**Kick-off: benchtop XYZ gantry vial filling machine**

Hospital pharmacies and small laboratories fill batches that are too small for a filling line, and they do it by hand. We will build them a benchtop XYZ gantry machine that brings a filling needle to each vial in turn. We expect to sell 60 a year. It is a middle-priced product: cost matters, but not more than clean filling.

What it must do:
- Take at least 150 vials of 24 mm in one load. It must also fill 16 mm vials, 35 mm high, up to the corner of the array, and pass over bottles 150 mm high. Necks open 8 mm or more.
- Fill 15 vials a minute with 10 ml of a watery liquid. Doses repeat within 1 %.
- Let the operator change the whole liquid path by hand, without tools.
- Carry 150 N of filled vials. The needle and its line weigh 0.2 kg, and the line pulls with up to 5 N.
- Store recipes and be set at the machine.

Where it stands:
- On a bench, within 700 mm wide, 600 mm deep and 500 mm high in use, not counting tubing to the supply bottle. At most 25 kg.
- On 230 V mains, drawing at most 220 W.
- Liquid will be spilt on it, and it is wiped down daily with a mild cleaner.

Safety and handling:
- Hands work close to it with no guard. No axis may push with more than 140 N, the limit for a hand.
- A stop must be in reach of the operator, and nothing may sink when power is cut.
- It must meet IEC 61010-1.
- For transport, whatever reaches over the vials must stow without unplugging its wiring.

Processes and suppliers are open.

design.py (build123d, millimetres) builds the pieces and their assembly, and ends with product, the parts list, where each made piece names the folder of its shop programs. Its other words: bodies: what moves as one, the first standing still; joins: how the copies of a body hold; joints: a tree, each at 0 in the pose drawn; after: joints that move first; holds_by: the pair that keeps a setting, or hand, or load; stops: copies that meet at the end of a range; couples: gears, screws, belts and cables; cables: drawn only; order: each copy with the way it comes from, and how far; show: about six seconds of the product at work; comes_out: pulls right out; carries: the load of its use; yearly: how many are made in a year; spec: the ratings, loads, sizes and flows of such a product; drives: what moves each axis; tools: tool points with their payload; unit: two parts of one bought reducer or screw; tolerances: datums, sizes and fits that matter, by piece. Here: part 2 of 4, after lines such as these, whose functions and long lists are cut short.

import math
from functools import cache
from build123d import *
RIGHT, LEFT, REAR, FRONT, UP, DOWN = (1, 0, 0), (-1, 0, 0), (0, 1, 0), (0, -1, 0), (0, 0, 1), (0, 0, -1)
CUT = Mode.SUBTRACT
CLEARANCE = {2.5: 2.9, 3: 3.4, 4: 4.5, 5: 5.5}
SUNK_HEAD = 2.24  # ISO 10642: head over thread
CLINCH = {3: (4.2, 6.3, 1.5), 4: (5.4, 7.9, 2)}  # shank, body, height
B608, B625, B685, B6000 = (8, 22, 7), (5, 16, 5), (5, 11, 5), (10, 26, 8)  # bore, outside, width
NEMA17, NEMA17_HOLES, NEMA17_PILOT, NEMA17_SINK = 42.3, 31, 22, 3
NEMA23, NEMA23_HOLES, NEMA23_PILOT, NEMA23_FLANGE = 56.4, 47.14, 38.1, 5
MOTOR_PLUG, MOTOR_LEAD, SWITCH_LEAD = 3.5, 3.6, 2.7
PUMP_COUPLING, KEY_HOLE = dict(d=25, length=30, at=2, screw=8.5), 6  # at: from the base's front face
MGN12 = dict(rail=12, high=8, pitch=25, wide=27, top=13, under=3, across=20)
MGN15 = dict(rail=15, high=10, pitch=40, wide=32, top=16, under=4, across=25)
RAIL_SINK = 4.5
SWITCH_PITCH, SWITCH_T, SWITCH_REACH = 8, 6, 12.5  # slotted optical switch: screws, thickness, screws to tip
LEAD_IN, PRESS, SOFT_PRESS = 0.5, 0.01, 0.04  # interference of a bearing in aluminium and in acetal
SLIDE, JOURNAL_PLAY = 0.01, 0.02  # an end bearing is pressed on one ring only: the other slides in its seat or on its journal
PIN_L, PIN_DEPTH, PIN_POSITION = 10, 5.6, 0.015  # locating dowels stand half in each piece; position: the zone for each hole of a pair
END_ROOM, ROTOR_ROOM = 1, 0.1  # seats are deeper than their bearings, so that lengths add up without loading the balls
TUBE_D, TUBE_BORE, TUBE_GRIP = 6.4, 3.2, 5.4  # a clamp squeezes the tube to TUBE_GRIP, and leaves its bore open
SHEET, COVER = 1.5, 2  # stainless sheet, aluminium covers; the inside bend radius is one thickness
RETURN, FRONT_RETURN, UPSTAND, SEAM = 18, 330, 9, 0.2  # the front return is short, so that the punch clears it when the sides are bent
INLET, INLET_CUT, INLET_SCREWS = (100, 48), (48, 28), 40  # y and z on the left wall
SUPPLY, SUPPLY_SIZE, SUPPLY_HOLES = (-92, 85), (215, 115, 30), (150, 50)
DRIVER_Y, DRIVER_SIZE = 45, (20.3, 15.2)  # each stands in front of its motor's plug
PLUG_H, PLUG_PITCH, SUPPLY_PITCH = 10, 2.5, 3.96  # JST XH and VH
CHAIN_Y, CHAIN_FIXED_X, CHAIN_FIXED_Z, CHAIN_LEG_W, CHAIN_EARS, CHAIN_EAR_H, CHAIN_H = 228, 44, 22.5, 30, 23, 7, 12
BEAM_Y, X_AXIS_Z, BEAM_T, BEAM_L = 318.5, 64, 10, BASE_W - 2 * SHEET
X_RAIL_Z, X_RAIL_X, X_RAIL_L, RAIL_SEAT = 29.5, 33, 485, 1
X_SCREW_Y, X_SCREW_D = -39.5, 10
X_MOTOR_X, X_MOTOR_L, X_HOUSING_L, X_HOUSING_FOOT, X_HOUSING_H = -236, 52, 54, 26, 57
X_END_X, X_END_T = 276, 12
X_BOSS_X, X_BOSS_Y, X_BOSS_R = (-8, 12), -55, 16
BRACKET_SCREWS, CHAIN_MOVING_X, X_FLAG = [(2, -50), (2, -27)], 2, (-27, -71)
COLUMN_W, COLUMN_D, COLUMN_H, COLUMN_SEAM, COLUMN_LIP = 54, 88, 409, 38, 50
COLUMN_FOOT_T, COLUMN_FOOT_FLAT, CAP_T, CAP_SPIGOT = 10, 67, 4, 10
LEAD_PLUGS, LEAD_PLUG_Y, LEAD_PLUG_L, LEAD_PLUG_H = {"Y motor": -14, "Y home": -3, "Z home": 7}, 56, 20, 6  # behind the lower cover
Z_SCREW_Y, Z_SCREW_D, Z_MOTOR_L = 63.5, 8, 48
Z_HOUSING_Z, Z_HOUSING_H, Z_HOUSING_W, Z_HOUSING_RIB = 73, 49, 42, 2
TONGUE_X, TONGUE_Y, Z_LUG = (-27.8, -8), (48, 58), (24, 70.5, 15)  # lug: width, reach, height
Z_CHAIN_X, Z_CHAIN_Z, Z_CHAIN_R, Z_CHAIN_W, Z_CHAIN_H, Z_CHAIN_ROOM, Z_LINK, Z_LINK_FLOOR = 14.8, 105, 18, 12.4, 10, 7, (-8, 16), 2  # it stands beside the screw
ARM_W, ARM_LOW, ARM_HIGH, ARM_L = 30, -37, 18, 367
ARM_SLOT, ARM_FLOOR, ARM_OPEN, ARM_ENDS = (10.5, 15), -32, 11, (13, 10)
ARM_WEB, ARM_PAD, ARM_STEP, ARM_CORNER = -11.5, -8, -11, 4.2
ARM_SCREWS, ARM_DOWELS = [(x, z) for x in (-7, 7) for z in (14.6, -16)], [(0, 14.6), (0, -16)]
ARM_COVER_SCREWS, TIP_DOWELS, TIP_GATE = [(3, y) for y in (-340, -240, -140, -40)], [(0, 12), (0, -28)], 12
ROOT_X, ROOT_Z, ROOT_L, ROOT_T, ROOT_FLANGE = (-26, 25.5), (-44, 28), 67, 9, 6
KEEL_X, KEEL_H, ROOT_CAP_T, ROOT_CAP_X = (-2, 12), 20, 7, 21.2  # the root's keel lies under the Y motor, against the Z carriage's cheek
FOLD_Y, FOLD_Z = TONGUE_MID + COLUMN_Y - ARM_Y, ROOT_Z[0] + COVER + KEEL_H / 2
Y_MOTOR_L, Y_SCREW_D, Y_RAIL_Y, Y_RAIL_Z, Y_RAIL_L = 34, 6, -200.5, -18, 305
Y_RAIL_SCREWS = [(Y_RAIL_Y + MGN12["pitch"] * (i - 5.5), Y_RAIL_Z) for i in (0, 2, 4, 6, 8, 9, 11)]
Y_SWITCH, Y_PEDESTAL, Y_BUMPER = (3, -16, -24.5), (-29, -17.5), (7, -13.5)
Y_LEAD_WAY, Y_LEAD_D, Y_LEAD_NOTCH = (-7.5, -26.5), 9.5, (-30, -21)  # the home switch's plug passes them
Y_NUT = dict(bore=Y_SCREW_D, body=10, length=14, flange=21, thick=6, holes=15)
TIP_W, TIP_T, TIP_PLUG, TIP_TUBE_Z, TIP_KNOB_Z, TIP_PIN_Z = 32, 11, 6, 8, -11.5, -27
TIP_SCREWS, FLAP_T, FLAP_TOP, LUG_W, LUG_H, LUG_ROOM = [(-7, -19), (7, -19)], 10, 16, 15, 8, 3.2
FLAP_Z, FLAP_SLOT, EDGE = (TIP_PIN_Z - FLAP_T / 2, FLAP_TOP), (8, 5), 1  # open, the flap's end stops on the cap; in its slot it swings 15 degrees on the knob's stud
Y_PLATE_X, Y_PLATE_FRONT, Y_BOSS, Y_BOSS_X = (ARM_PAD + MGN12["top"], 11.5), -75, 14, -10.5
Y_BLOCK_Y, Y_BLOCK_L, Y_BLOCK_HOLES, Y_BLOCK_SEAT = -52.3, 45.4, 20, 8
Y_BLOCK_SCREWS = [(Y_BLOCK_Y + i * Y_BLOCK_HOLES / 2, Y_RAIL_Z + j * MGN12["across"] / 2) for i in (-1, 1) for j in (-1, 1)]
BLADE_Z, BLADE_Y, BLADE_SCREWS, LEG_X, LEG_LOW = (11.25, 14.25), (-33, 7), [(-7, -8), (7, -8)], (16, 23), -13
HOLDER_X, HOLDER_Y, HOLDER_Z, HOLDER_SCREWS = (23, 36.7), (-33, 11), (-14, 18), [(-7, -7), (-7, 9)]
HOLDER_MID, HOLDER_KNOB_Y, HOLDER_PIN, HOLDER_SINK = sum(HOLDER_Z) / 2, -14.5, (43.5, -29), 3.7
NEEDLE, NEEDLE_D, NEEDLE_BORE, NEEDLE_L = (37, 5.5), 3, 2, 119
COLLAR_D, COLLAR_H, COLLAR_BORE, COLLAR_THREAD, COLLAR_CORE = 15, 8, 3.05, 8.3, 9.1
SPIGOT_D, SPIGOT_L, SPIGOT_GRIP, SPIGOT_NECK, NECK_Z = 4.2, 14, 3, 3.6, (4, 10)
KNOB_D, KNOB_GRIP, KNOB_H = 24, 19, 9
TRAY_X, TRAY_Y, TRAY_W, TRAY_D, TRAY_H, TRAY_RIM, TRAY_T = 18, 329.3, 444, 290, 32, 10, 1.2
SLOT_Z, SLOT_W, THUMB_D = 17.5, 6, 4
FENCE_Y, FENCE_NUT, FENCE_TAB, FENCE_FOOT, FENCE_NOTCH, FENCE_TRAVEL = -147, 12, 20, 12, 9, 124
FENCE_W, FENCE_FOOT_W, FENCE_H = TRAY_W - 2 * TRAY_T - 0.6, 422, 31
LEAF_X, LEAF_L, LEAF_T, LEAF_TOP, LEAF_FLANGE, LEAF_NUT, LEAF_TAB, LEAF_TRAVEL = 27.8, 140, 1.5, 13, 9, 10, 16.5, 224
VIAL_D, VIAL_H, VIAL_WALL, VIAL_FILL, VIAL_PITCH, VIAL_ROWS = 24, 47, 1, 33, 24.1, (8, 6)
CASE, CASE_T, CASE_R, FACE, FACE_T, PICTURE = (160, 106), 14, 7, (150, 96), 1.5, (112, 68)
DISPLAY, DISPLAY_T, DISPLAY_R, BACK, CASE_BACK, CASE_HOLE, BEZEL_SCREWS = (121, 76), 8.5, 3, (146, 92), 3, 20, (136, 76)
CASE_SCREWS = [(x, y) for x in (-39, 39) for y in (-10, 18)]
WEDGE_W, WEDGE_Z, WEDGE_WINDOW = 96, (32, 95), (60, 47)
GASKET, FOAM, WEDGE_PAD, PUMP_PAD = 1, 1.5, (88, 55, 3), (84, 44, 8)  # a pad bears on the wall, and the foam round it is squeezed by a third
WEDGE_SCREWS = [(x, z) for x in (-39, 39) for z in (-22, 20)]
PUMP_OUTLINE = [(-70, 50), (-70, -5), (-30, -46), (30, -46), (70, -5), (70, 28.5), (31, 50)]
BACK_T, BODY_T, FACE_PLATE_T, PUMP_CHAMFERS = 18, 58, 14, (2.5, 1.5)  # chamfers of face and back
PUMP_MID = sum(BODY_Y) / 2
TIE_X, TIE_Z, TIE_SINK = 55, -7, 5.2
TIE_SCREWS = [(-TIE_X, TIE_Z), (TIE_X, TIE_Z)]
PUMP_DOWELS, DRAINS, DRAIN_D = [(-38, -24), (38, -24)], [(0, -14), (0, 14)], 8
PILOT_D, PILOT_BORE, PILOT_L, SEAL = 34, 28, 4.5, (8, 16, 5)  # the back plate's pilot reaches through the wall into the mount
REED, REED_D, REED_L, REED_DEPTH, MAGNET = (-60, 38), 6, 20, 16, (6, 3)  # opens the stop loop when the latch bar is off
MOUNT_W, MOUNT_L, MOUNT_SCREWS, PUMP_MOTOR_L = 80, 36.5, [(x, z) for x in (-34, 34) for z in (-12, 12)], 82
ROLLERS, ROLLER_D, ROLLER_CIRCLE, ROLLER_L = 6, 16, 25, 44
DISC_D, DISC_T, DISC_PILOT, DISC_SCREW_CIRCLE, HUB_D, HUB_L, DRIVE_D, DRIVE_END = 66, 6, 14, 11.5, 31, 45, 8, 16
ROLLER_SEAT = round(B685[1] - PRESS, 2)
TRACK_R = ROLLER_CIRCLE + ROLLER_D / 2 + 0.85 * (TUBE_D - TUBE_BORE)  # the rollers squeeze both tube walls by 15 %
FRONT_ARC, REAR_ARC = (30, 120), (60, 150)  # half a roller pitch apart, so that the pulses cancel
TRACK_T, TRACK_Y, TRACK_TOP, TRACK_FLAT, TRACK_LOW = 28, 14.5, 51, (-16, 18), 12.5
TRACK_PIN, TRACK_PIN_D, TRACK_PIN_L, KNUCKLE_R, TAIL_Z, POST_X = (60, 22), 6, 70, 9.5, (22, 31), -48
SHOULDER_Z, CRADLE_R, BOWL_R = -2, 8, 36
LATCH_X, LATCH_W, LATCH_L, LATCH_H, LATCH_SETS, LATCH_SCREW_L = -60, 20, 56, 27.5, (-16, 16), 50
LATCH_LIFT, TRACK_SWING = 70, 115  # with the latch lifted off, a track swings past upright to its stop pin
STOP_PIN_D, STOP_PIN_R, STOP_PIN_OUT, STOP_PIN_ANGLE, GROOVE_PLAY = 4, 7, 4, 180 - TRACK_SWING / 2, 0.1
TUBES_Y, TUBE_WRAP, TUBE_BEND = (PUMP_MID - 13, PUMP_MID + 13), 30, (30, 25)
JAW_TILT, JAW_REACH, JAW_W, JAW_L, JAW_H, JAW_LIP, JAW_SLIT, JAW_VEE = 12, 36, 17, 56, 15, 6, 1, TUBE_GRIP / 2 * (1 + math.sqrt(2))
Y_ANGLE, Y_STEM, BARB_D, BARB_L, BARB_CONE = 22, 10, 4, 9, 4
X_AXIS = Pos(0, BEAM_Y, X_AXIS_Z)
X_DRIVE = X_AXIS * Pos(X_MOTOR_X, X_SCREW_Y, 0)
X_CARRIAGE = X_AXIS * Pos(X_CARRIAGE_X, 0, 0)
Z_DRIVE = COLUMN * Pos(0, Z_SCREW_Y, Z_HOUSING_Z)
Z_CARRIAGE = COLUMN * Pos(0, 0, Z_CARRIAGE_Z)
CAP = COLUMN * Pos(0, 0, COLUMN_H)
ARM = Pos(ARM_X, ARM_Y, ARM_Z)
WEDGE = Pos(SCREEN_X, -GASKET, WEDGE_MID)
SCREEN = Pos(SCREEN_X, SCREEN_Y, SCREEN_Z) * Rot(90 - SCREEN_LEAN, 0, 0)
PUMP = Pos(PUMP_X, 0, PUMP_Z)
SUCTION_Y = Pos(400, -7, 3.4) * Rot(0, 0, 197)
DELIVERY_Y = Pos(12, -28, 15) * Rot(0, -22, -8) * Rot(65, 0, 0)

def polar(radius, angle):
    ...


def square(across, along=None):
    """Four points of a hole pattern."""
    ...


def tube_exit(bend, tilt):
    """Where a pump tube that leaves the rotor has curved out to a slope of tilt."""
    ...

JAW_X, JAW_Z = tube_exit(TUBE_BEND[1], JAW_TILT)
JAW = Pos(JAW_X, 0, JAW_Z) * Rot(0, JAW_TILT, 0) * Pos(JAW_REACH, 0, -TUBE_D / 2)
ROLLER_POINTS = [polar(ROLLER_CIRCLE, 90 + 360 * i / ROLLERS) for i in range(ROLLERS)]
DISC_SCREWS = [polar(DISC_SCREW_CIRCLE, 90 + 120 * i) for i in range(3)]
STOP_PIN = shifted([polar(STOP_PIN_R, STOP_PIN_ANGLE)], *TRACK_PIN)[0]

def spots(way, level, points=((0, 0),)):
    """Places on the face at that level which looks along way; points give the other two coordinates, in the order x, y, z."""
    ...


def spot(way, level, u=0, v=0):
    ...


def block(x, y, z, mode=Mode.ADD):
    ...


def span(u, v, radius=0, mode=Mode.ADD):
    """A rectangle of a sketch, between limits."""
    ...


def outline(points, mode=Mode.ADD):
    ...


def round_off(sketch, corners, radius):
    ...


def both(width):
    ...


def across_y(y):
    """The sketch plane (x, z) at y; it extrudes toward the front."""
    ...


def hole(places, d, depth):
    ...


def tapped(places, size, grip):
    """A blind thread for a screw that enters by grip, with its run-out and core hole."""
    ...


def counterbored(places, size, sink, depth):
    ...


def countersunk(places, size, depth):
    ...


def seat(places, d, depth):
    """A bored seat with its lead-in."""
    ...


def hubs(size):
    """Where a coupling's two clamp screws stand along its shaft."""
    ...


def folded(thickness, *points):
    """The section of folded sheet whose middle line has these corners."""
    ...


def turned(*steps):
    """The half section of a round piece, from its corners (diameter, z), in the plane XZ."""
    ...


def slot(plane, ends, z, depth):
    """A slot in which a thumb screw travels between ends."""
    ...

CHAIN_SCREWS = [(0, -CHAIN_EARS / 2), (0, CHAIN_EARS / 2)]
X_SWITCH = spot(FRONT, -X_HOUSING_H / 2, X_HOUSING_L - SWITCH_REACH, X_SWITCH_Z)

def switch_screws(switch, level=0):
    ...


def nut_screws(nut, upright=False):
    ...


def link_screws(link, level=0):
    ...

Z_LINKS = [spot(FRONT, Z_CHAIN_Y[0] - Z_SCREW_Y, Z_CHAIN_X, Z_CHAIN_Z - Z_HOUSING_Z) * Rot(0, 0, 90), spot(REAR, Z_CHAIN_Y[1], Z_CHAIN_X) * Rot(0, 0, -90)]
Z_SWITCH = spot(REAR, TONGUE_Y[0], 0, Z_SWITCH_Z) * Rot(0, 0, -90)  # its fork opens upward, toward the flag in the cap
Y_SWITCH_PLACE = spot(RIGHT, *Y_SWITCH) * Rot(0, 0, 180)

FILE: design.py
def make_arm_beam():
    half, tip, root, top = ARM_W / 2, ARM_ENDS[0] - ARM_L, -ARM_ENDS[1], ARM_SLOT[1]
    gate = Y_NUT["flange"] / 2 + 0.5
    with BuildPart() as beam:
        block((-half, ARM_OPEN), (-ARM_L, 0), (ARM_LOW + COVER, ARM_HIGH))
        block((ARM_OPEN, half), (TIP_PLUG - ARM_L, 0), (top, ARM_HIGH))
        chamfer(beam.edges().filter_by(Axis.Y).group_by(Axis.X)[0], 1.5)
        chamfer(beam.edges().filter_by(Axis.Y).group_by(Axis.X)[-1].sort_by(Axis.Z)[-1], EDGE)
        with BuildSketch(Plane.YZ.offset(Y_SWITCH[0])):  # the room for guide and screw
            span((tip, root), (ARM_FLOOR, top), ARM_CORNER)
            span((root - ARM_CORNER, 1), Y_LEAD_NOTCH)
        extrude(amount=ARM_W, mode=CUT)
        with BuildSketch(Plane.YZ.offset(ARM_PAD)) as floor:  # rail seat, round the home switch's pedestal
            corners = [(tip, top), (tip, ARM_FLOOR), (Y_PEDESTAL[0], ARM_FLOOR), Y_PEDESTAL, (root, Y_PEDESTAL[1]), (root, top)]
            outline(corners)
            round_off(floor, corners[:3] + corners[4:], ARM_CORNER)
        extrude(amount=ARM_W, mode=CUT)
        with BuildSketch(Plane.YZ.offset(ARM_WEB)) as way:  # the nut's way: open at the root, and at the tip for a straight driver to the nut's screws
            corners = [(root, top), (tip, top), (tip, ARM_STEP), (1, ARM_STEP), (1, gate), (root, gate)]
            outline(corners)
            round_off(way, corners[:3], ARM_CORNER - 0.3)
            span((-ARM_L - 1, tip), both(TIP_GATE))
            span((root - 2, 10), Y_LEAD_NOTCH, ARM_CORNER)  # the home switch's lead is laid in from the side
        extrude(amount=ARM_W, mode=CUT)
        tapped(spots(RIGHT, ARM_PAD, Y_RAIL_SCREWS), 3, 4.5)
        tapped(switch_screws(Y_SWITCH_PLACE), 3, 6)
        tapped(spots(REAR, 0, ARM_SCREWS), 3, 6.2)
        hole(spots(REAR, 0, ARM_DOWELS) + spots(FRONT, -ARM_L, TIP_DOWELS), 3, PIN_DEPTH)
        tapped(spots(FRONT, -ARM_L, TIP_SCREWS), 3, 8.5)
        hole(spots(DOWN, ARM_LOW + COVER, ARM_COVER_SCREWS), 2.5, ARM_FLOOR - ARM_LOW - COVER)
    return beam.part


def make_arm_cover():
    x, z = (ARM_W - COVER) / 2, ARM_LOW + COVER / 2
    with BuildPart() as cover:
        extrude(across_y(-0.1) * folded(COVER, (1.5 - ARM_W / 2, z), (x, z), (x, ARM_SLOT[0])), amount=ARM_L - 0.2)
        countersunk(spots(DOWN, ARM_LOW, ARM_COVER_SCREWS), 2.5, COVER)
    return cover.part


def make_y_carriage():
    low, high, flag = Y_RAIL_Z - MGN12["wide"] / 2, -3.5, Y_SWITCH[2]
    with BuildPart() as carriage:
        with BuildSketch(Plane.YZ.offset(Y_PLATE_X[0])) as plate:  # with the home flag and a nose for the rear stop
            outline([(Y_PLATE_FRONT, low), (-10, low), (-10, flag - 1.5), (-4.5, flag - 1.5), (-4.5, flag + 1.5), (-10, flag + 1.5), (-10, -17), (7, -17), (7, -12),
                     (0, -12), (0, BLADE_Z[0]), (-Y_BOSS, BLADE_Z[0]), (-Y_BOSS, -6), (-38, high), (Y_PLATE_FRONT, high)])
            round_off(plate, [(-10, flag - 1.5), (-10, flag + 1.5), (-10, -17), (0, -12), (-Y_BOSS, -6)], 2.2)
        extrude(amount=Y_PLATE_X[1] - Y_PLATE_X[0])
        block((Y_BOSS_X, Y_PLATE_X[0]), (-Y_BOSS, 0), (-9.5, BLADE_Z[0]))
        counterbored(spots(RIGHT, Y_PLATE_X[1], Y_BLOCK_SCREWS), 3, Y_PLATE_X[1] - Y_BLOCK_SEAT, Y_PLATE_X[1] - Y_PLATE_X[0])
        hole([spot(REAR, 0)], Y_NUT["body"] + 0.1, Y_BOSS)
        hole(spots(REAR, 0, nut_screws(Y_NUT)), 3.2, Y_BOSS)
        tapped(spots(UP, BLADE_Z[0], BLADE_SCREWS), 3, 5)
    return carriage.part


def make_needle_bracket():  # its blade passes through the slot under the arm's top
    with BuildPart() as bracket:
        block((Y_BOSS_X, LEG_X[1]), BLADE_Y, BLADE_Z)
        block(LEG_X, BLADE_Y, (LEG_LOW, BLADE_Z[1]))
        countersunk(spots(UP, BLADE_Z[1], BLADE_SCREWS), 3, BLADE_Z[1] - BLADE_Z[0])
        hole(spots(RIGHT, LEG_X[1], HOLDER_SCREWS), 3, LEG_X[1] - LEG_X[0])
    return bracket.part


HOLDER_LUG_Z = (HOLDER_MID - LUG_W / 2, HOLDER_MID + LUG_W / 2)
NEEDLE_FLAP_X = (2 * NEEDLE[0] - HOLDER_X[1], HOLDER_PIN[0] + FLAP_T / 2)  # block and flap leave a slit, which the knob draws shut on the needle
NEEDLE_SEAT = [spot(UP, HOLDER_Z[1], *NEEDLE)], NEEDLE_D, HOLDER_Z[1] - HOLDER_Z[0]


def make_needle_block():
    with BuildPart() as holder:
        with BuildSketch(Plane.YZ.offset(HOLDER_X[0])):
            span(HOLDER_Y, HOLDER_Z, 2)
        extrude(amount=HOLDER_X[1] - HOLDER_X[0])
        block((HOLDER_X[1], HOLDER_PIN[0] + LUG_H / 2), (HOLDER_PIN[1] - LUG_H / 2, HOLDER_PIN[1] + LUG_H / 2), HOLDER_LUG_Z)
        hole(*NEEDLE_SEAT)
        counterbored(spots(RIGHT, HOLDER_X[1], HOLDER_SCREWS), 3, HOLDER_SINK, HOLDER_X[1] - HOLDER_X[0])
        hole([spot(RIGHT, HOLDER_X[1], HOLDER_KNOB_Y, HOLDER_MID)], 4, HOLDER_X[1] - HOLDER_X[0])
        hole([spot(UP, HOLDER_LUG_Z[1], *HOLDER_PIN)], 3.1, LUG_W)
    return holder.part


def make_needle_flap():
    with BuildPart() as flap:
        with BuildSketch(Plane.YZ.offset(NEEDLE_FLAP_X[0])):
            span(HOLDER_Y, HOLDER_Z, 2)
            span((HOLDER_Y[0] - 5, HOLDER_PIN[1] + LUG_H / 2 + LUG_ROOM), (HOLDER_LUG_Z[0] - 0.2, HOLDER_LUG_Z[1] + 0.2), 2.2, CUT)
        extrude(amount=NEEDLE_FLAP_X[1] - NEEDLE_FLAP_X[0])
        chamfer(flap.edges().group_by(Axis.X)[-1], EDGE)
        hole(*NEEDLE_SEAT)
        hole([spot(RIGHT, NEEDLE_FLAP_X[1], HOLDER_KNOB_Y, HOLDER_MID)], CLEARANCE[4], NEEDLE_FLAP_X[1] - NEEDLE_FLAP_X[0])
        hole([spot(UP, HOLDER_Z[1], *HOLDER_PIN)], 3, HOLDER_Z[1] - HOLDER_Z[0])
    return flap.part


def make_needle():
    with BuildPart() as needle:
        with BuildSketch():
            Circle(NEEDLE_D / 2)
            Circle(NEEDLE_BORE / 2, mode=CUT)
        extrude(amount=-NEEDLE_L)
    return needle.part


def make_needle_spigot():  # its barb takes the 3.2 mm tube
    with BuildPart() as spigot:
        revolve(turned((NEEDLE_D, 0), (SPIGOT_D, 0), (SPIGOT_D, NECK_Z[0]), (SPIGOT_NECK, NECK_Z[0]), (SPIGOT_NECK, NECK_Z[1]), (SPIGOT_D, NECK_Z[1]),
                       (TUBE_BORE, SPIGOT_L), (NEEDLE_BORE, SPIGOT_L), (NEEDLE_BORE, SPIGOT_GRIP), (NEEDLE_D, SPIGOT_GRIP)))
    return spigot.part


COLLAR_SCREW = spot(RIGHT, COLLAR_D / 2, 0, COLLAR_H / 2)


def make_needle_collar():  # keeps the needle's height when it is taken out and put back
    with BuildPart() as collar:
        revolve(turned((COLLAR_BORE, 0), (COLLAR_D - 1, 0), (COLLAR_D, 0.5), (COLLAR_D, COLLAR_H - 0.5), (COLLAR_D - 1, COLLAR_H), (COLLAR_BORE, COLLAR_H)))
        hole([COLLAR_SCREW], 3, COLLAR_THREAD)
        hole([COLLAR_SCREW], 2.5, COLLAR_CORE)
    return collar.part


TIP_PIN_Y = -TIP_T - FLAP_T / 2


def make_tip_cap():
    with BuildPart() as cap:
        with BuildSketch(across_y(0)):
            span(both(TIP_W), (ARM_LOW - 1, ARM_HIGH + 1), 3)
        extrude(amount=TIP_T)
        chamfer(cap.edges().group_by(Axis.Y)[0], EDGE)
        with BuildSketch(across_y(TIP_PLUG - 0.2)) as plug:  # closes the end of the carriage's slot
            span((ARM_OPEN + 0.2, TIP_W / 2), (ARM_SLOT[0] + 0.2, ARM_HIGH + 1))
            round_off(plug, [(TIP_W / 2, ARM_HIGH + 1)], 3)
        extrude(amount=TIP_PLUG - 0.2)
        block(both(LUG_W), (TIP_PIN_Y - LUG_H / 2, -TIP_T), (TIP_PIN_Z - LUG_H / 2, TIP_PIN_Z + LUG_H / 2))
        block(both(TIP_W), (-TIP_T, TUBE_GRIP / 2 - TIP_T), (TIP_TUBE_Z - TUBE_D / 2, TIP_TUBE_Z + TUBE_D / 2), CUT)
        seat([spot(REAR, 0)], B625[1] - SOFT_PRESS, B625[2] + END_ROOM)
        hole([spot(REAR, 0)], 12, B625[2] + 2)
        hole(spots(REAR, 0, TIP_DOWELS), 3, PIN_DEPTH)
        hole([spot(FRONT, -TIP_T, 0, TIP_KNOB_Z)], 4, TIP_T)
        counterbored(spots(FRONT, -TIP_T, TIP_SCREWS), 3, 3.5, TIP_T)
        hole([spot(RIGHT, LUG_W / 2, TIP_PIN_Y, TIP_PIN_Z)], 3.1, LUG_W)
    return cap.part


def make_tube_flap():
    with BuildPart() as flap:
        with BuildSketch(across_y(-TIP_T)):
            span(both(ARM_W), FLAP_Z, 3)
            span(both(LUG_W + 0.4), (FLAP_Z[0] - 5, TIP_PIN_Z + LUG_H / 2 + LUG_ROOM), 2.2, CUT)
        extrude(amount=FLAP_T)
        chamfer(flap.edges().group_by(Axis.Y)[0], EDGE)
        with BuildSketch(across_y(-TIP_T)):  # under the knob
            with Locations((0, TIP_KNOB_Z)):
                SlotOverall(*FLAP_SLOT, rotation=90)
        extrude(amount=FLAP_T, mode=CUT)
        with BuildSketch(Plane.YZ):  # the heel is cut back, so that the flap swings
            outline([(-TIP_T, TIP_PIN_Z), (-TIP_T, FLAP_Z[0]), (TIP_PIN_Y, FLAP_Z[0])])
        extrude(amount=ARM_W, both=True, mode=CUT)
        block(both(ARM_W), (-TIP_T - TUBE_GRIP / 2, -TIP_T), (TIP_TUBE_Z - TUBE_D / 2, TIP_TUBE_Z + TUBE_D / 2), CUT)
        hole([spot(RIGHT, ARM_W / 2, TIP_PIN_Y, TIP_PIN_Z)], 3, ARM_W)
    return flap.part


# ======== Tray

def make_tray():
    x, mid, bend = (TRAY_W - TRAY_T) / 2, TRAY_T / 2, 2 * TRAY_T
    rim, top = TRAY_W / 2 + TRAY_RIM, TRAY_H - mid
    with BuildPart() as tray:
        extrude(across_y(-bend - SEAM) * folded(TRAY_T, (-rim, top), (-x, top), (-x, mid), (x, mid), (x, top), (rim, top)), amount=TRAY_D - bend - SEAM)
        extrude(Plane.YZ * folded(TRAY_T, (-2 * bend, mid), (-mid, mid), (-mid, TRAY_H)), amount=TRAY_W / 2 - 5, both=True)
        fillet(tray.edges().filter_by(Axis.Z).group_by(Axis.X)[0] + tray.edges().filter_by(Axis.Z).group_by(Axis.X)[-1], 2.5)
        slot(Plane.YZ, (FENCE_Y - FENCE_NUT - FENCE_TRAVEL, FENCE_Y - FENCE_NUT), SLOT_Z, TRAY_W / 2)
        slot(Plane.XZ, (LEAF_X - LEAF_T - LEAF_NUT - LEAF_TRAVEL, LEAF_X - LEAF_T - LEAF_NUT), SLOT_Z, TRAY_T)
    return tray.part


def make_long_fence():
    x, mid, top = (FENCE_W - TRAY_T) / 2, TRAY_T / 2, TRAY_T + FENCE_H
    with BuildPart() as fence:
        extrude(Plane.XY.offset(FENCE_NOTCH) * folded(TRAY_T, (-x, -FENCE_TAB), (-x, -mid), (x, -mid), (x, -FENCE_TAB)), amount=top - FENCE_NOTCH)
        extrude(Plane.YZ * folded(TRAY_T, (-FENCE_FOOT, TRAY_T + mid), (-mid, TRAY_T + mid), (-mid, top)), amount=FENCE_FOOT_W / 2, both=True)
        slot(Plane.XZ, (LEAF_X - LEAF_NUT - LEAF_TRAVEL, LEAF_X - LEAF_NUT), SLOT_Z, TRAY_T)
        hole([spot(RIGHT, FENCE_W / 2, -FENCE_NUT, SLOT_Z)], CLINCH[4][0], FENCE_W)
    return fence.part


def make_fence_leaf():  # two leaves lap, so that the short fence grows with the tray; the rear one stands on its flange, the front one carries it on top
    mid, foot, relief = LEAF_T / 2, TRAY_T - SLOT_Z, 2 * LEAF_T + SEAM
    with BuildPart() as leaf:
        extrude(Plane.XY.offset(foot + relief) * folded(LEAF_T, (-LEAF_TAB, -mid), (-mid, -mid), (-mid, -LEAF_L)), amount=LEAF_TOP - foot - relief)
        extrude(across_y(-relief) * folded(LEAF_T, (-LEAF_FLANGE, foot + mid), (-mid, foot + mid), (-mid, 0)), amount=LEAF_L - relief)
        fillet(leaf.edges().filter_by(Axis.X).group_by(Axis.Y)[0].sort_by(Axis.Z)[-1], 2)
        hole([spot(REAR, 0, -LEAF_NUT, 0)], CLINCH[4][0], LEAF_T)
    return leaf.part


# ======== Screen

def make_screen_case():
    with BuildPart() as case:
        with BuildSketch():
            RectangleRounded(*CASE, CASE_R)
        extrude(amount=-CASE_T)
        chamfer(case.edges().group_by(Axis.Z)[-1], 2)
        with BuildSketch():
            RectangleRounded(FACE[0] + 0.4, FACE[1] + 0.4, 2.2)
        extrude(amount=-FACE_T, mode=CUT)
        with BuildSketch():  # the display goes in from behind
            RectangleRounded(DISPLAY[0] + 0.4, DISPLAY[1] + 0.4, DISPLAY_R + 0.2)
        extrude(amount=-CASE_T, mode=CUT)
        with BuildSketch(Plane.XY.offset(-CASE_T)):  # rebate for the back
            RectangleRounded(BACK[0] + 0.6, BACK[1] + 0.6, 5.3)
        extrude(amount=CASE_BACK, mode=CUT)
        tapped(spots(DOWN, CASE_BACK - CASE_T, square(*BEZEL_SCREWS)), 3, 5)
    return case.part


def make_screen_back():  # the display seats on it
    with BuildPart() as back:
        with BuildSketch():
            RectangleRounded(*BACK, 5)
            Circle(CASE_HOLE / 2, mode=CUT)
            with Locations(*square(*BEZEL_SCREWS)):
                Circle(CLEARANCE[3] / 2, mode=CUT)
        extrude(amount=CASE_BACK)
        countersunk(spots(UP, CASE_BACK, CASE_SCREWS), 3, CASE_BACK)
    return back.part


def make_display_gasket():
    with BuildPart() as gasket:
        with BuildSketch():
            RectangleRounded(*DISPLAY, DISPLAY_R)
            Rectangle(PICTURE[0] + 0.4, PICTURE[1] + 0.4, mode=CUT)
        extrude(amount=-FOAM)
    return gasket.part


def make_screen_front():
    with BuildPart() as front:
        with BuildSketch():
            RectangleRounded(*FACE, 2)
            Rectangle(PICTURE[0] + 0.4, PICTURE[1] + 0.4, mode=CUT)
        extrude(amount=-FACE_T)
    return front.part


def wedge_section():
    with BuildSketch() as section:
        RectangleRounded(WEDGE_W, WEDGE_Z[1] - WEDGE_Z[0], 2)
        RectangleRounded(*WEDGE_WINDOW, 7, mode=CUT)
    return section.sketch


def make_screen_wedge():
    case_back = WEDGE.inverse() * SCREEN * Pos(0, 0, -CASE_T)
    with BuildPart() as wedge:
        extrude(across_y(0) * wedge_section(), amount=60)
        split(bisect_by=Plane(case_back), keep=Keep.BOTTOM)
        with BuildSketch(across_y(GASKET)):
            RectangleRounded(*WEDGE_PAD)
            RectangleRounded(*WEDGE_WINDOW, 7, mode=CUT)
        extrude(amount=GASKET)
        tapped(spots(REAR, GASKET, WEDGE_SCREWS), 4, 8.5)
        tapped([case_back * s for s in spots(UP, 0, CASE_SCREWS)], 3, 7)
    return wedge.part


def foam_gasket(section, pad):
    with BuildPart() as gasket:
        extrude(across_y(FOAM) * section, amount=FOAM)
        with BuildSketch(across_y(FOAM)):
            RectangleRounded(pad[0] + 0.6, pad[1] + 0.6, pad[2])
        extrude(amount=FOAM, mode=CUT)
    return gasket.part


def make_screen_gasket():
    return foam_gasket(wedge_section(), WEDGE_PAD)


# ======== Pump

def pump_section():
    with BuildSketch() as section:
        outline(PUMP_OUTLINE)
        fillet(section.vertices(), 3)
    return section.sketch


def plate_seats(way, pin_d):
    """What both plates have on their inner face: bearing seat, dowels, the tracks' pin and a stop pin"""
    seat([spot(way, 0)], B6000[1] + SLIDE, B6000[2] + ROTOR_ROOM)
    hole([spot(way, 0)], 20, B6000[2] + 1)
    hole(spots(way, 0, [*PUMP_DOWELS, TRACK_PIN]), pin_d, (TRACK_PIN_L - BODY_T) / 2 + 0.3)
    hole([spot(way, 0, *STOP_PIN)], STOP_PIN_D, PIN_L - STOP_PIN_OUT + 0.3)


def make_pump_face():
    with BuildPart() as plate:
        extrude(across_y(0) * pump_section(), amount=FACE_PLATE_T)
        chamfer(plate.edges().group_by(Axis.Y)[0], PUMP_CHAMFERS[0])
        plate_seats(REAR, TRACK_PIN_D + 0.05)  # it slips off its pins for cleaning
        counterbored(spots(FRONT, -FACE_PLATE_T, TIE_SCREWS), 5, TIE_SINK, FACE_PLATE_T)
    return plate.part


def make_pump_back():
    with BuildPart() as plate:
        extrude(across_y(BACK_T) * pump_section(), amount=BACK_T)
        chamfer(plate.edges().group_by(Axis.Y)[0], PUMP_CHAMFERS[1])
        with BuildSketch(across_y(BACK_T + GASKET)):
            RectangleRounded(*PUMP_PAD)
        extrude(amount=GASKET)
        with BuildSketch(across_y(BACK_T + GASKET + PILOT_L)):
            Circle((PILOT_D - JOURNAL_PLAY) / 2)
            Circle(PILOT_BORE / 2, mode=CUT)
        extrude(amount=PILOT_L)
        plate_seats(FRONT, TRACK_PIN_D)
        seat([spot(REAR, BACK_T + GASKET)], *SEAL[1:])
        hole([spot(REAR, BACK_T, *REED)], REED_D + 0.1, REED_DEPTH)
        hole([spot(FRONT, 0)], DRIVE_D + 2, BACK_T + GASKET)
        tapped(spots(FRONT, 0, TIE_SCREWS), 5, 13.2)
        tapped(spots(REAR, BACK_T + GASKET, MOUNT_SCREWS), 5, 12)
    return plate.part


def make_pump_gasket():
    with BuildSketch() as section:
        add(pump_section())
        with Locations(REED):
            Circle(REED_D / 2 + 0.5, mode=CUT)
    return foam_gasket(section.sketch, PUMP_PAD)


JAW_FOOT = TIE_Z - CRADLE_R
JAW_HEEL = PUMP_OUTLINE[4][0] + (JAW_FOOT - PUMP_OUTLINE[4][1]) * (PUMP_OUTLINE[4][0] - PUMP_OUTLINE[3][0]) / (PUMP_OUTLINE[4][1] - PUMP_OUTLINE[3][1])


def make_pump_body():
    left, cradle = PUMP_OUTLINE[0][0], TIE_X - CRADLE_R - 0.2
    with BuildPart() as body:
        with BuildSketch(across_y(BODY_T / 2)) as section:
            outline([(left, TAIL_Z[0]), *PUMP_OUTLINE[1:4], (JAW_HEEL, JAW_FOOT), (cradle, JAW_FOOT), (cradle, SHOULDER_Z), (POST_X, SHOULDER_Z), (POST_X, TAIL_Z[0])])
            round_off(section, PUMP_OUTLINE[1:4], 3)
            round_off(section, [(cradle, JAW_FOOT), (POST_X, SHOULDER_Z)], CRADLE_R + 0.2)
            Circle(BOWL_R, mode=CUT)
        extrude(amount=BODY_T)
        for y in TUBES_Y:  # the tubes leave through the latch post
            block((left, -BOWL_R), (y - PUMP_MID - 4.5, y - PUMP_MID + 4.5), (SHOULDER_Z, TAIL_Z[0]), CUT)
        hole([spot(FRONT, -BODY_T / 2, *TIE_SCREWS[0])], CLEARANCE[5], BODY_T)
        hole(spots(FRONT, -BODY_T / 2, PUMP_DOWELS), TRACK_PIN_D, BODY_T)
        tapped([spot(UP, TAIL_Z[0], LATCH_X, 0)], 5, 13.5)
        hole(spots(DOWN, PUMP_OUTLINE[2][1], DRAINS), DRAIN_D, 11)  # a split tube drains onto the bench
    return body.part


def track(arc, inner):
    """A track that pinches its tube over that arc; inner: the side on which the latch screw passes."""
    left, knuckle = PUMP_OUTLINE[0][0] + 1, TRACK_PIN[1] + KNUCKLE_R
    ramps = [Vector(polar(TRACK_R, a)) + Vector(polar(60, a + turn)) for a, turn in zip(arc, (-90, 90))]
    with BuildPart() as piece:
        with BuildSketch(across_y(TRACK_T / 2)) as section:
            outline([(left, TAIL_Z[0]), (POST_X + 2, TAIL_Z[0]), (POST_X + 14, TRACK_LOW), (TRACK_PIN[0], TRACK_LOW), (TRACK_PIN[0], knuckle), (53, knuckle),
                     (TRACK_FLAT[1], TRACK_TOP), (TRACK_FLAT[0], TRACK_TOP), (POST_X, TAIL_Z[1]), (left, TAIL_Z[1])])
            with Locations(TRACK_PIN):
                Circle(KNUCKLE_R)
            Circle(TRACK_R, mode=CUT)
            for a, ramp in zip(arc, ramps):  # ramps lead the rollers in and out
                outline([(0, 0), polar(TRACK_R, a), (ramp.X, ramp.Y)], CUT)
            round_off(section, [(POST_X + 2, TAIL_Z[0]), (53, knuckle), (POST_X, TAIL_Z[1])], 5.2)
        extrude(amount=TRACK_T)
        block((left, LATCH_X + 5), sorted((inner * TRACK_T / 2, inner * (TRACK_T / 2 - 3))), TAIL_Z, CUT)
        hole([spot(REAR, TRACK_T / 2, *TRACK_PIN)], TRACK_PIN_D + 0.05, TRACK_T)
        with BuildSketch(across_y((STOP_PIN_OUT - inner * (TRACK_T - STOP_PIN_OUT)) / 2)):  # the stop pin runs in this groove
            end = STOP_PIN_ANGLE + TRACK_SWING - math.degrees(GROOVE_PLAY / STOP_PIN_R)
            SlotArc(Edge.make_circle(STOP_PIN_R, Plane((*TRACK_PIN, 0)), STOP_PIN_ANGLE - 3, end), STOP_PIN_D + 2 * GROOVE_PLAY)
        extrude(amount=STOP_PIN_OUT, mode=CUT)
    return piece.part


def make_front_track():
    return track(FRONT_ARC, 1)


def make_rear_track():
    return track(REAR_ARC, -1)


LATCH_MAGNET = spot(REAR, LATCH_L / 2, REED[0] - LATCH_X, REED[1] - TAIL_Z[1])


def make_latch_bar():  # presses both tracks' tails on the post; a set screw evens out each
    with BuildPart() as bar:
        with BuildSketch():
            RectangleRounded(LATCH_W, LATCH_L, 1)
        extrude(amount=LATCH_H)
        hole([spot(UP, LATCH_H)], CLEARANCE[5], LATCH_H)
        hole(spots(UP, LATCH_H, [(0, y) for y in LATCH_SETS]), 5, LATCH_H)
        hole([LATCH_MAGNET], MAGNET[0] + 0.1, MAGNET[1] + 0.2)
    return bar.part

def make_lower_jaw():
    corner = lambda along, high: tuple((JAW * Pos(along, 0, high)).position)[::2]
    tip, slope = JAW_W / 2, math.tan(math.radians(JAW_TILT))
    top = (TIE_X - CRADLE_R, corner(tip, 0)[1] + slope * (corner(tip, 0)[0] - TIE_X + CRADLE_R))
    with BuildPart() as jaw:
        with BuildSketch(across_y(BODY_T / 2)) as section:
            outline([top, (TIE_X - CRADLE_R, JAW_FOOT), (JAW_HEEL, JAW_FOOT), corner(-13, -JAW_LIP), corner(tip, -JAW_LIP), corner(tip, 0)])
            round_off(section, [(TIE_X - CRADLE_R, JAW_FOOT)], CRADLE_R + 0.5)
            round_off(section, [corner(-13, -JAW_LIP)], 6.2)
        extrude(amount=BODY_T)
        hole([spot(FRONT, -BODY_T / 2, *TIE_SCREWS[1])], CLEARANCE[5], BODY_T)
        hole([JAW], 4, JAW_LIP)
    return jaw.part


def make_upper_jaw():
    with BuildPart() as jaw:
        with BuildSketch(Plane.YZ) as section:
            span(both(JAW_L), (0, JAW_H))
            for y in TUBES_Y:
                outline([(y - PUMP_MID - JAW_VEE, 0), (y - PUMP_MID + JAW_VEE, 0), (y - PUMP_MID, JAW_VEE)], CUT)
            round_off(section, [(y - PUMP_MID, JAW_VEE) for y in TUBES_Y], 2.2)
            for ends in ((-JAW_L / 2, TUBES_Y[0] - PUMP_MID), (TUBES_Y[1] - PUMP_MID, JAW_L / 2)):  # it seats between the tubes only
                span(ends, (0, JAW_SLIT), mode=CUT)
        extrude(amount=JAW_W / 2, both=True)
        hole([spot(UP, JAW_H)], CLEARANCE[4], JAW_H)
    return jaw.part


SHAFT_JOURNAL, SHAFT_END, SHAFT_PILOT = BODY_T / 2 + B6000[2], DRIVE_END - PUMP_MID, DISC_PILOT - 0.02
SHAFT_STEPS = [(0, -SHAFT_JOURNAL), (B6000[0] - 1, -SHAFT_JOURNAL), (B6000[0], 0.5 - SHAFT_JOURNAL), (B6000[0], -BODY_T / 2), (SHAFT_PILOT, -BODY_T / 2),
               (SHAFT_PILOT, -HUB_L / 2), (HUB_D, -HUB_L / 2), (HUB_D, HUB_L / 2), (SHAFT_PILOT, HUB_L / 2), (SHAFT_PILOT, BODY_T / 2), (B6000[0], BODY_T / 2),
               (B6000[0], SHAFT_JOURNAL), (DRIVE_D, SHAFT_JOURNAL + 1), (DRIVE_D, SHAFT_END - 0.5), (DRIVE_D - 1, SHAFT_END), (0, SHAFT_END)]
ROLLER_STEPS = [(ROLLER_D, ROLLER_L / 2 - 0.5), (ROLLER_D - 1, ROLLER_L / 2), (6.6, ROLLER_L / 2), (6.6, HUB_L / 2), (B685[0], HUB_L / 2),
                (B685[0], HUB_L / 2 + B685[2] - 0.4), (B685[0] - 0.8, HUB_L / 2 + B685[2]), (0, HUB_L / 2 + B685[2])]


def make_rotor_shaft():  # along z, the drive end up
    with BuildPart() as shaft:
        revolve(turned(*SHAFT_STEPS))
        tapped(spots(UP, HUB_L / 2, DISC_SCREWS) + spots(DOWN, -HUB_L / 2, DISC_SCREWS), 3, 6)
    return shaft.part


def make_rotor_disc():  # its inner face at z = 0
    with BuildPart() as disc:
        with BuildSketch():
            Circle(DISC_D / 2)
            Circle(DISC_PILOT / 2, mode=CUT)
        extrude(amount=DISC_T)
        hole(spots(DOWN, 0, ROLLER_POINTS), ROLLER_SEAT, B685[2] + ROTOR_ROOM)
        hole(spots(DOWN, 0, ROLLER_POINTS), 9, DISC_T)
        countersunk(spots(UP, DISC_T, DISC_SCREWS), 3, DISC_T)
    return disc.part


def make_roller():
    with BuildPart() as roller:
        revolve(turned(*ROLLER_STEPS, *[(d, -z) for d, z in reversed(ROLLER_STEPS)]))
    return roller.part


def make_pump_mount():
    with BuildPart() as mount:
        with BuildSketch(across_y(MOUNT_L)):
            RectangleRounded(MOUNT_W, X_HOUSING_H, 4)
        extrude(amount=MOUNT_L)
        seat([spot(FRONT, 0)], PILOT_D, MOUNT_L)
        seat([spot(REAR, MOUNT_L)], NEMA23_PILOT + 0.1, 2)
        hole(spots(REAR, MOUNT_L, MOUNT_SCREWS), CLEARANCE[5], MOUNT_L)
        tapped(spots(REAR, MOUNT_L, square(NEMA23_HOLES)), 4, 7)
        hole(spots(DOWN, -X_HOUSING_H / 2, [(-PUMP_COUPLING["screw"], y - SHEET) for y in hubs(PUMP_COUPLING)]), KEY_HOLE, 17)  # in line with the coupling's clamp screws
    return mount.part


# ======== Bought parts, to their catalogue sizes

def socket(level, across, depth):
    with BuildSketch() as hexagon:
        RegularPolygon(across / 2, 6, major_radius=False)
    extrude(Plane.XY.offset(level) * hexagon.sketch, amount=-depth, mode=CUT)


def shank(d, length):
    return (0, -length), (0.76 * d, -length), (d, 0.12 * d - length)


@cache
def cap_screw(d, length):  # ISO 4762
    head, key = {3: (5.5, 2.5), 4: (7, 3), 5: (8.5, 4)}[d]
    with BuildPart() as screw:
        revolve(turned(*shank(d, length), (d, 0), (head, 0), (head, 0.9 * d), (head - 0.2 * d, d), (0, d)))
        socket(d, key, 0.55 * d)
    return screw.part


@cache
def button_screw(d, length):  # ISO 7380
    head, key = 1.9 * d, {3: 2, 4: 2.5, 5: 3}[d]
    with BuildPart() as screw:
        revolve(turned(*shank(d, length), (d, 0), (head, 0), (head, 0.08 * d), (0.91 * head, 0.22 * d), (0.68 * head, 0.42 * d), (0.42 * head, 0.55 * d), (0, 0.55 * d)))
        socket(0.55 * d, key, 0.35 * d)
    return screw.part


@cache
def sunk_screw(d, length):  # ISO 10642
    with BuildPart() as screw:
        revolve(turned(*shank(d, length), (d, -(SUNK_HEAD - 1) * d / 2), (SUNK_HEAD * d, 0), (0, 0)))
        socket(0, {2.5: 1.5, 3: 2, 4: 2.5}[d], 0.44 * d)
    return screw.part


@cache
def set_screw(d, length):  # ISO 4026
    with BuildPart() as screw:
        revolve(turned(*shank(d, length), (d, 0), (0, 0)))
        socket(0, d / 2, 0.78 * d)
    return screw.part


@cache
def hex_nut(d, across, high):
    with BuildPart() as nut:
        with BuildSketch():
            RegularPolygon(across / 2, 6, major_radius=False)
        extrude(amount=high)
        revolve(turned((d, 0), (across, 0), (1.16 * across, 0.2 * high), (1.16 * across, 0.8 * high), (across, high), (d, high)), mode=Mode.INTERSECT)
    return nut.part


@cache
def round_part(*steps):
    with BuildPart() as piece:
        revolve(turned(*steps))
    return piece.part


def ring(bore, outside, width):
    return round_part((bore, 0), (outside, 0), (outside, width), (bore, width))


def dowel(d, length):  # ISO 2338
    return round_part((0, 0), (0.8 * d, 0), (d, 0.1 * d), (d, length - 0.1 * d), (0.8 * d, length), (0, length))


def clinch_nut(size):
    shank_d, body, high = CLINCH[size]
    return round_part((size, -0.9), (shank_d, -0.9), (shank_d, 0), (body, 0), (body, high), (size, high))


def inner_ring(bearing):
    return ring(bearing[0], bearing[0] + 0.32 * (bearing[1] - bearing[0]), bearing[2])


def outer_ring(bearing):
    return ring(bearing[0] + 0.37 * (bearing[1] - bearing[0]), bearing[1], bearing[2])


@cache
def knob(d, high, neck, neck_high, thread, length):
    """A knurled thumb screw; it bears at z = 0."""
    with BuildPart() as screw:
        revolve(turned(*shank(thread, length), (thread, 0), (neck, 0), (neck, neck_high), (d - 1, neck_high), (d, neck_high + 0.5), (d, high - 0.8), (d - 1.6, high), (0, high)))
    return screw.part


def skirted_knob(thread, length):
    """A knurled grip with a dished face on a round skirt; it bears at z = 0."""
    return round_part(*shank(thread, length), (thread, 0), (12, 0), (12, 0.5), (KNOB_D, 0.5), (KNOB_D, 2), (KNOB_GRIP, 3), (KNOB_GRIP, KNOB_H - 0.5), (KNOB_GRIP - 1, KNOB_H),
                      (KNOB_GRIP - 3, KNOB_H), (0, KNOB_H - 1.5))


@cache
def rail(wide_rail, length, holes):
    """A miniature guide rail along x, standing on z = 0."""
    size = MGN15 if wide_rail else MGN12
    with BuildPart() as piece:
        with BuildSketch(Plane.YZ):
            span(both(size["rail"]), (0, size["high"]))
            with Locations(*[(y, size["high"] - 2.5) for y in both(size["rail"])]):
                Circle(1.1, mode=CUT)
        extrude(amount=length / 2, both=True)
        counterbored(spots(UP, size["high"], [(size["pitch"] * (i - (holes - 1) / 2), 0) for i in range(holes)]), 3, RAIL_SINK, size["high"])
    return piece.part


def block_holes(size, along):
    return square(along, size["across"])


@cache
def guide_block(wide_rail, length, along):
    """Its block, with the ball rows as two ribs and a wiper at each end."""
    size = MGN15 if wide_rail else MGN12
    with BuildPart() as piece:
        block(both(length - 8), both(size["wide"]), (size["under"], size["top"]))
        block(both(length), both(size["wide"] - 1), (size["under"], size["top"] - 0.5))
        with BuildSketch(Plane.YZ):
            span(both(size["rail"] + 0.1), (0, size["high"] + 0.05))
            with Locations(*[(y, size["high"] - 2.5) for y in both(size["rail"])]):
                Circle(1.07, mode=CUT)
        extrude(amount=length / 2, both=True, mode=CUT)
        hole(spots(UP, size["top"], block_holes(size, along)), 3, 4.2)
    return piece.part


def stepper(frame, length, pilot, shaft):
    """Features of a stepper motor's case: its face at z = 0, the lead's plug toward -y."""
    for low, high, corner in ((-length, 9 - length, 4), (9 - length, -9, 6), (-9, 0, 4)):
        with BuildSketch() as section:
            Rectangle(frame, frame)
            chamfer(section.vertices(), corner if frame < 50 else 2.5)
        extrude(Plane.XY.offset(low) * section.sketch, amount=high - low)
    block(both(12), (-frame / 2 - MOTOR_PLUG, 0), (1 - length, 8 - length))
    Cylinder(pilot / 2, 1.6, align=(Align.CENTER, Align.CENTER, Align.MIN))
    hole([spot(UP, 1.6)], shaft + 0.1, 21.6)


@cache
def nema17(length, shaft):  # through-bolted
    with BuildPart() as motor:
        stepper(NEMA17, length, NEMA17_PILOT, shaft)
        counterbored(spots(DOWN, -length, square(NEMA17_HOLES)), 3, NEMA17_SINK, length)
    return motor.part


@cache
def nema23(length, shaft):
    with BuildPart() as motor:
        stepper(NEMA23, length, NEMA23_PILOT, shaft)
        with BuildSketch(Plane.XY.offset(-NEMA23_FLANGE)):
            with Locations(*square(NEMA23)):
                RectangleRounded(19, 19, 4)
        extrude(amount=-length, mode=CUT)
        hole(spots(UP, 0, square(NEMA23_HOLES)), 5, NEMA23_FLANGE)
    return motor.part


def motor_shaft(d, length):
    return round_part((0, -20), (d, -20), (d, length - 0.4), (d - 0.8, length), (0, length))


def coupling(size, first, second):
    """A clamp coupling along z: two slit hubs, whose screws are turned from -y, and a waist that flexes."""
    d, length, hub = size["d"], size["length"], 0.36 * size["length"]
    with BuildPart() as piece:
        revolve(turned((first, 0), (d, 0), (d, hub), (d - 2, hub), (d - 2, length - hub), (d, length - hub), (d, length), (second, length),
                       (second, length / 2), (first, length / 2)) if first != second else
                turned((first, 0), (d, 0), (d, hub), (d - 2, hub), (d - 2, length - hub), (d, length - hub), (d, length), (first, length)))
        for z in (0, length - hub):
            block((0, d), both(1), (z, z + hub), CUT)
        hole(spots(FRONT, -d / 2, [(size["screw"], z - size["at"]) for z in hubs(size)]), 0.22 * d, d / 2 - 2.5)
    return piece.part


def lead_nut(nut, hole_d):
    """A flanged polymer nut: the flange stands on z = 0, the body points down."""
    with BuildPart() as piece:
        revolve(turned((nut["bore"] + 0.1, -nut["length"]), (nut["body"], -nut["length"]), (nut["body"], 0), (nut["flange"], 0), (nut["flange"], nut["thick"]),
                       (nut["bore"] + 0.1, nut["thick"])))
        block(both(nut["flange"]), both(nut.get("flats", nut["flange"] + 1)), (-nut["length"], nut["thick"]), Mode.INTERSECT)
        hole(spots(UP, nut["thick"], nut_screws(nut)), hole_d, nut["thick"])
    return piece.part


def x_screw():  # from the locating bearings' shoulder; the lead screws' threads are left off
    length = X_END_X - X_MOTOR_X - X_HOUSING_L
    return round_part((0, -31.5), (6.35, -31.5), (6.35, -19.5), (8, -19.5), (8, 0), (X_SCREW_D, 0), (X_SCREW_D, length), (8, length), (8, length + 7.5),
                      (7, length + 8), (0, length + 8))


def end_journal(at):
    """A screw's end that slides into a 625 bearing."""
    d, end = B625[0] - JOURNAL_PLAY, at + B625[2] + 0.5
    return (d, at), (d, end - 0.5), (d - 1, end), (0, end)


def z_screw():
    length = COLUMN_H - CAP_SPIGOT - Z_HOUSING_Z - Z_HOUSING_H
    return round_part((0, -27), (4, -27), (4, -14.5), (5, -14.5), (5, 0), (Z_SCREW_D, 0), (Z_SCREW_D, length), *end_journal(length))


def y_screw():  # the Y motor's own shaft, from its face
    length = ROOT_T + ARM_L
    return round_part((0, -20), (Y_SCREW_D, -20), (Y_SCREW_D, length), *end_journal(length))


def home_switch():
    with BuildPart() as switch:
        block((-3.5, SWITCH_REACH), both(13.4), (0, SWITCH_T))
        block((SWITCH_REACH - 6, SWITCH_REACH), both(6), (0, SWITCH_T), CUT)
        hole(switch_screws(Pos(), SWITCH_T), 3.2, SWITCH_T)
    return switch.part


def chain_end():
    with BuildPart() as link:
        block(both(20), both(17), (0, CHAIN_H + 2))
        block(both(12), both(CHAIN_EARS + 7), (0, CHAIN_EAR_H))
        block(both(20), both(14), (0.9, CHAIN_H + 1.1), CUT)
        hole(spots(UP, CHAIN_EAR_H, CHAIN_SCREWS), 3, CHAIN_EAR_H)
    return link.part


def z_chain_end():  # the chain leaves along x
    with BuildPart() as link:
        block(Z_LINK, both(Z_CHAIN_W), (0, Z_CHAIN_H))
        block(Z_LINK, both(Z_CHAIN_ROOM), (Z_LINK_FLOOR, Z_LINK_FLOOR + Z_CHAIN_ROOM), CUT)
        block(both(-2 * Z_LINK[0]), both(Z_CHAIN_ROOM), (Z_LINK_FLOOR, Z_CHAIN_H), CUT)
        countersunk(link_screws(Pos(), Z_LINK_FLOOR), 2.5, Z_LINK_FLOOR)
    return link.part


def lead_plug(poles):
    """A keyed plug and socket of 2 mm pitch that join two leads, along y."""
    wide = 2 * poles + 2
    with BuildPart() as piece:
        block(both(wide), (-LEAD_PLUG_L / 2, 3), (0, LEAD_PLUG_H))
        block(both(wide - 1), (3, LEAD_PLUG_L / 2), (0.8, LEAD_PLUG_H - 0.8))
    return piece.part


def power_supply():
    length, width, high = SUPPLY_SIZE
    with BuildPart() as supply:
        block(both(length), both(width), (0, high))
        block((-length / 2, 16 - length / 2), both(width - 10), (18, high), CUT)  # terminal strip
        with BuildSketch(Plane.XY.offset(high)):
            with GridLocations(14, 50, 12, 2):
                SlotOverall(38, 5, rotation=90)
        extrude(amount=-1, mode=CUT)
        hole(spots(DOWN, 0, square(*SUPPLY_HOLES)), 4, 6)
    return supply.part


def mains_inlet():  # IEC 60320 C14, its flange on z = 0; the seal in the flange's groove and the rocker's boot are left off
    with BuildPart() as inlet:
        with BuildSketch():
            RectangleRounded(INLET_CUT[0] + 6, INLET_SCREWS + 8, 4)
        extrude(amount=2)
        with BuildSketch():
            RectangleRounded(INLET_CUT[0] - 0.6, INLET_CUT[1] - 0.6, 2)
        extrude(amount=-52)
        block((-21, -1), both(24), (-15, 2), CUT)
        for x, y in ((-9, -7), (-9, 7), (-13, 0)):
            block((x - 2, x + 2), (y - 1, y + 1), (-15, -2))
        block((10, 21), both(19), (0.5, 2), CUT)  # rocker
        block((2, 8), both(22), (1, 2), CUT)  # fuse drawer
        hole(spots(UP, 2, [(0, y) for y in both(INLET_SCREWS)]), CLEARANCE[3], 2)
    return inlet.part


def panel_socket(d, mouth):
    with BuildPart() as piece:
        revolve(turned((0, -20), (d, -20), (d, 0), (d + 4, 0), (d + 4, 1.5), (d + 2, 2.5), (0, 2.5)))
        block(both(mouth[0]), both(mouth[1]), (-8, 2.5), CUT)
    return piece.part


@cache
def plug(poles, pitch, deep):
    """A shrouded header with its keyed plug in it."""
    wide = (poles - 1) * pitch + 4.9
    with BuildPart() as piece:
        block(both(wide), both(deep), (0, 7))
        block(both(wide - 1.8), both(deep - 1.6), (7, PLUG_H))
        block(both(wide - 4), (0, deep / 2), (7, PLUG_H - 1))
    return piece.part


def driver():
    """A module in two socket strips, with its heat sink."""
    with BuildPart() as module:
        for y in both(12.7):
            block(both(DRIVER_SIZE[0]), (y - 1.25, y + 1.25), (0, 11))
        block(both(DRIVER_SIZE[0]), both(DRIVER_SIZE[1]), (11, 12.6))
        block(both(14), both(11), (12.6, 25))
        for x in (-4.5, -1.5, 1.5, 4.5):
            block((x - 0.9, x + 0.9), both(11), (15, 25), CUT)
    return module.part


def display():
    with BuildPart() as unit:
        with BuildSketch(Plane.XY.offset(CASE_BACK - CASE_T)):
            RectangleRounded(*DISPLAY, DISPLAY_R)
        extrude(amount=DISPLAY_T)
        block(both(PICTURE[0]), both(PICTURE[1]), (CASE_BACK - CASE_T, 0))
    return unit.part


def shaft_seal():  # DIN 3760 A, its lip toward z = 0; rim and lip are drawn into seat and shaft
    bore, outside, width = SEAL
    return round_part((outside - 0.6, 0), (outside + 0.2, 0.6), (outside + 0.2, width), (bore + 0.8, width), (bore - 0.3, 1.2), (bore + 0.8, 0.5), (bore + 2.5, 0.5),
                      (bore + 2.5, width - 1.2), (outside - 2, width - 1.2), (outside - 2, 0))


def vial():  # 20 mm crimp neck
    inside = VIAL_D - 2 * VIAL_WALL
    return round_part((0, 0), (VIAL_D - 4, 0), (VIAL_D, 2), (VIAL_D, VIAL_H - 13), (VIAL_D - 2, VIAL_H - 10.5), (16.5, VIAL_H - 8.5), (16.5, VIAL_H - 4), (20, VIAL_H - 3.6),
                      (20, VIAL_H - 0.5), (19, VIAL_H), (12.6, VIAL_H), (12.6, VIAL_H - 9), (inside, VIAL_H - 13), (inside, 3), (inside - 3, 1.5), (0, 1.5))


def dose():
    inside = VIAL_D - 2 * VIAL_WALL
    return round_part((0, 1.5), (inside - 3, 1.5), (inside, 3), (inside, VIAL_FILL), (0, VIAL_FILL))


def y_piece():  # the two branches point along x
    with BuildPart() as piece:
        legs = [Rot(0, 0, a) * Rot(0, 90, 0) for a in (-Y_ANGLE, Y_ANGLE, 180)]
        with Locations(*legs):
            Cylinder(TUBE_D / 2 - 0.4, Y_STEM, align=(Align.CENTER, Align.CENTER, Align.MIN))
            Cylinder(TUBE_BORE / 2 + 0.05, Y_STEM + BARB_L - BARB_CONE, align=(Align.CENTER, Align.CENTER, Align.MIN))
        with Locations(*[leg * Pos(0, 0, Y_STEM + BARB_L - BARB_CONE) for leg in legs]):
            Cone(BARB_D / 2, TUBE_BORE / 2 - 0.1, BARB_CONE, align=(Align.CENTER, Align.CENTER, Align.MIN))
        Sphere(TUBE_D / 2)
        with Locations(*legs):
            Cylinder(1.1, Y_STEM + BARB_L, align=(Align.CENTER, Align.CENTER, Align.MIN), mode=CUT)
        Sphere(1.5, mode=CUT)
    return piece.part


def pump_tube(y, suction_leg, suction_way, delivery_leg, delivery_way):
    """One of the two pump tubes, in the pump's frame, from the suction Y-piece over the rotor to the delivery Y-piece."""
    on = lambda x, z: Vector(x, y, z)
    local = lambda place: (PUMP.inverse() * place).position
    barb = lambda place, leg: [local(place * Rot(0, 0, leg * Y_ANGLE) * Pos(s, 0, 0)) for s in (Y_STEM, Y_STEM + BARB_L + 1)]
    radius, slope = TRACK_R - TUBE_D / 2, on(*polar(1, 180 - JAW_TILT)) - on(0, 0)
    wrap_x, wrap_z = polar(radius, TUBE_WRAP)
    exit_x, exit_z = tube_exit(TUBE_BEND[0], 0)
    jaw_end, post_end = on(JAW_X, JAW_Z) - slope * (JAW_REACH + JAW_W / 2 + 1), on(PUMP_OUTLINE[0][0] - 1, exit_z)
    start, end = barb(SUCTION_Y, suction_leg), barb(DELIVERY_Y, delivery_leg)
    with BuildPart() as tube:
        with BuildLine() as path:
            first = Line(*start)
            Spline(start[1], *[local(Pos(*p)) for p in suction_way], jaw_end, tangents=(first % 1, slope))
            Line(jaw_end, on(JAW_X, JAW_Z))
            TangentArc(on(JAW_X, JAW_Z), on(wrap_x, wrap_z), tangent=slope)
            ThreePointArc(on(wrap_x, wrap_z), on(0, radius), on(-wrap_x, wrap_z))
            TangentArc(on(-exit_x, exit_z), on(-wrap_x, wrap_z), tangent=RIGHT)
            Line(on(-exit_x, exit_z), post_end)
            Spline(post_end, *[local(Pos(*p)) for p in delivery_way], end[1], tangents=(LEFT, (end[0] - end[1]).normalized()))
            Line(end[1], end[0])
        with BuildSketch(Plane(start[0], z_dir=first % 0)):
            Circle(TUBE_D / 2)
            Circle(TUBE_BORE / 2, mode=CUT)
        sweep(path=path.wire())
    return tube.part


# ======== Assembly

X_RAILS = [X_AXIS * spot(FRONT, RAIL_SEAT, X_RAIL_X, z) for z in (X_RAIL_Z, -X_RAIL_Z)]
X_PAIR = [X_DRIVE * spot(RIGHT, X_HOUSING_L - i * B608[2]) for i in (1, 2)]
Z_PAIR = [Z_DRIVE * Pos(0, 0, Z_HOUSING_H - i * B625[2]) for i in (1, 2)]
Z_TOP_BEARING = CAP * Pos(0, Z_SCREW_Y, -CAP_SPIGOT)
Z_NUT_PLACE = Z_CARRIAGE * Pos(0, Z_SCREW_Y, Z_LUG[2] / 2)
X_NUT_PLACE = X_CARRIAGE * spot(LEFT, X_BOSS_X[0], X_SCREW_Y) * Rot(0, 0, 90)
Y_MOTOR = ARM * spot(FRONT, ROOT_T) * Rot(0, 0, 180)
Z_MOTOR_PLACE = Z_DRIVE * Rot(0, 0, 90)
PIVOT = ARM * spot(LEFT, KEEL_X[0], FOLD_Y, FOLD_Z)
Z_CHAIN_ENDS = [Z_DRIVE * Z_LINKS[0], Z_CARRIAGE * Z_LINKS[1]]
PUMP_MOTOR = PUMP * spot(FRONT, SHEET + MOUNT_L) * Rot(0, 0, -90)
CHAIN_ENDS = [Pos(CHAIN_FIXED_X, CHAIN_Y, CHAIN_FIXED_Z), X_CARRIAGE * Pos(CHAIN_MOVING_X, CHAIN_Y - BEAM_Y, X_BOSS_R + SHEET)]
SWITCHES = [X_DRIVE * X_SWITCH, Z_CARRIAGE * Z_SWITCH, ARM * Y_SWITCH_PLACE]
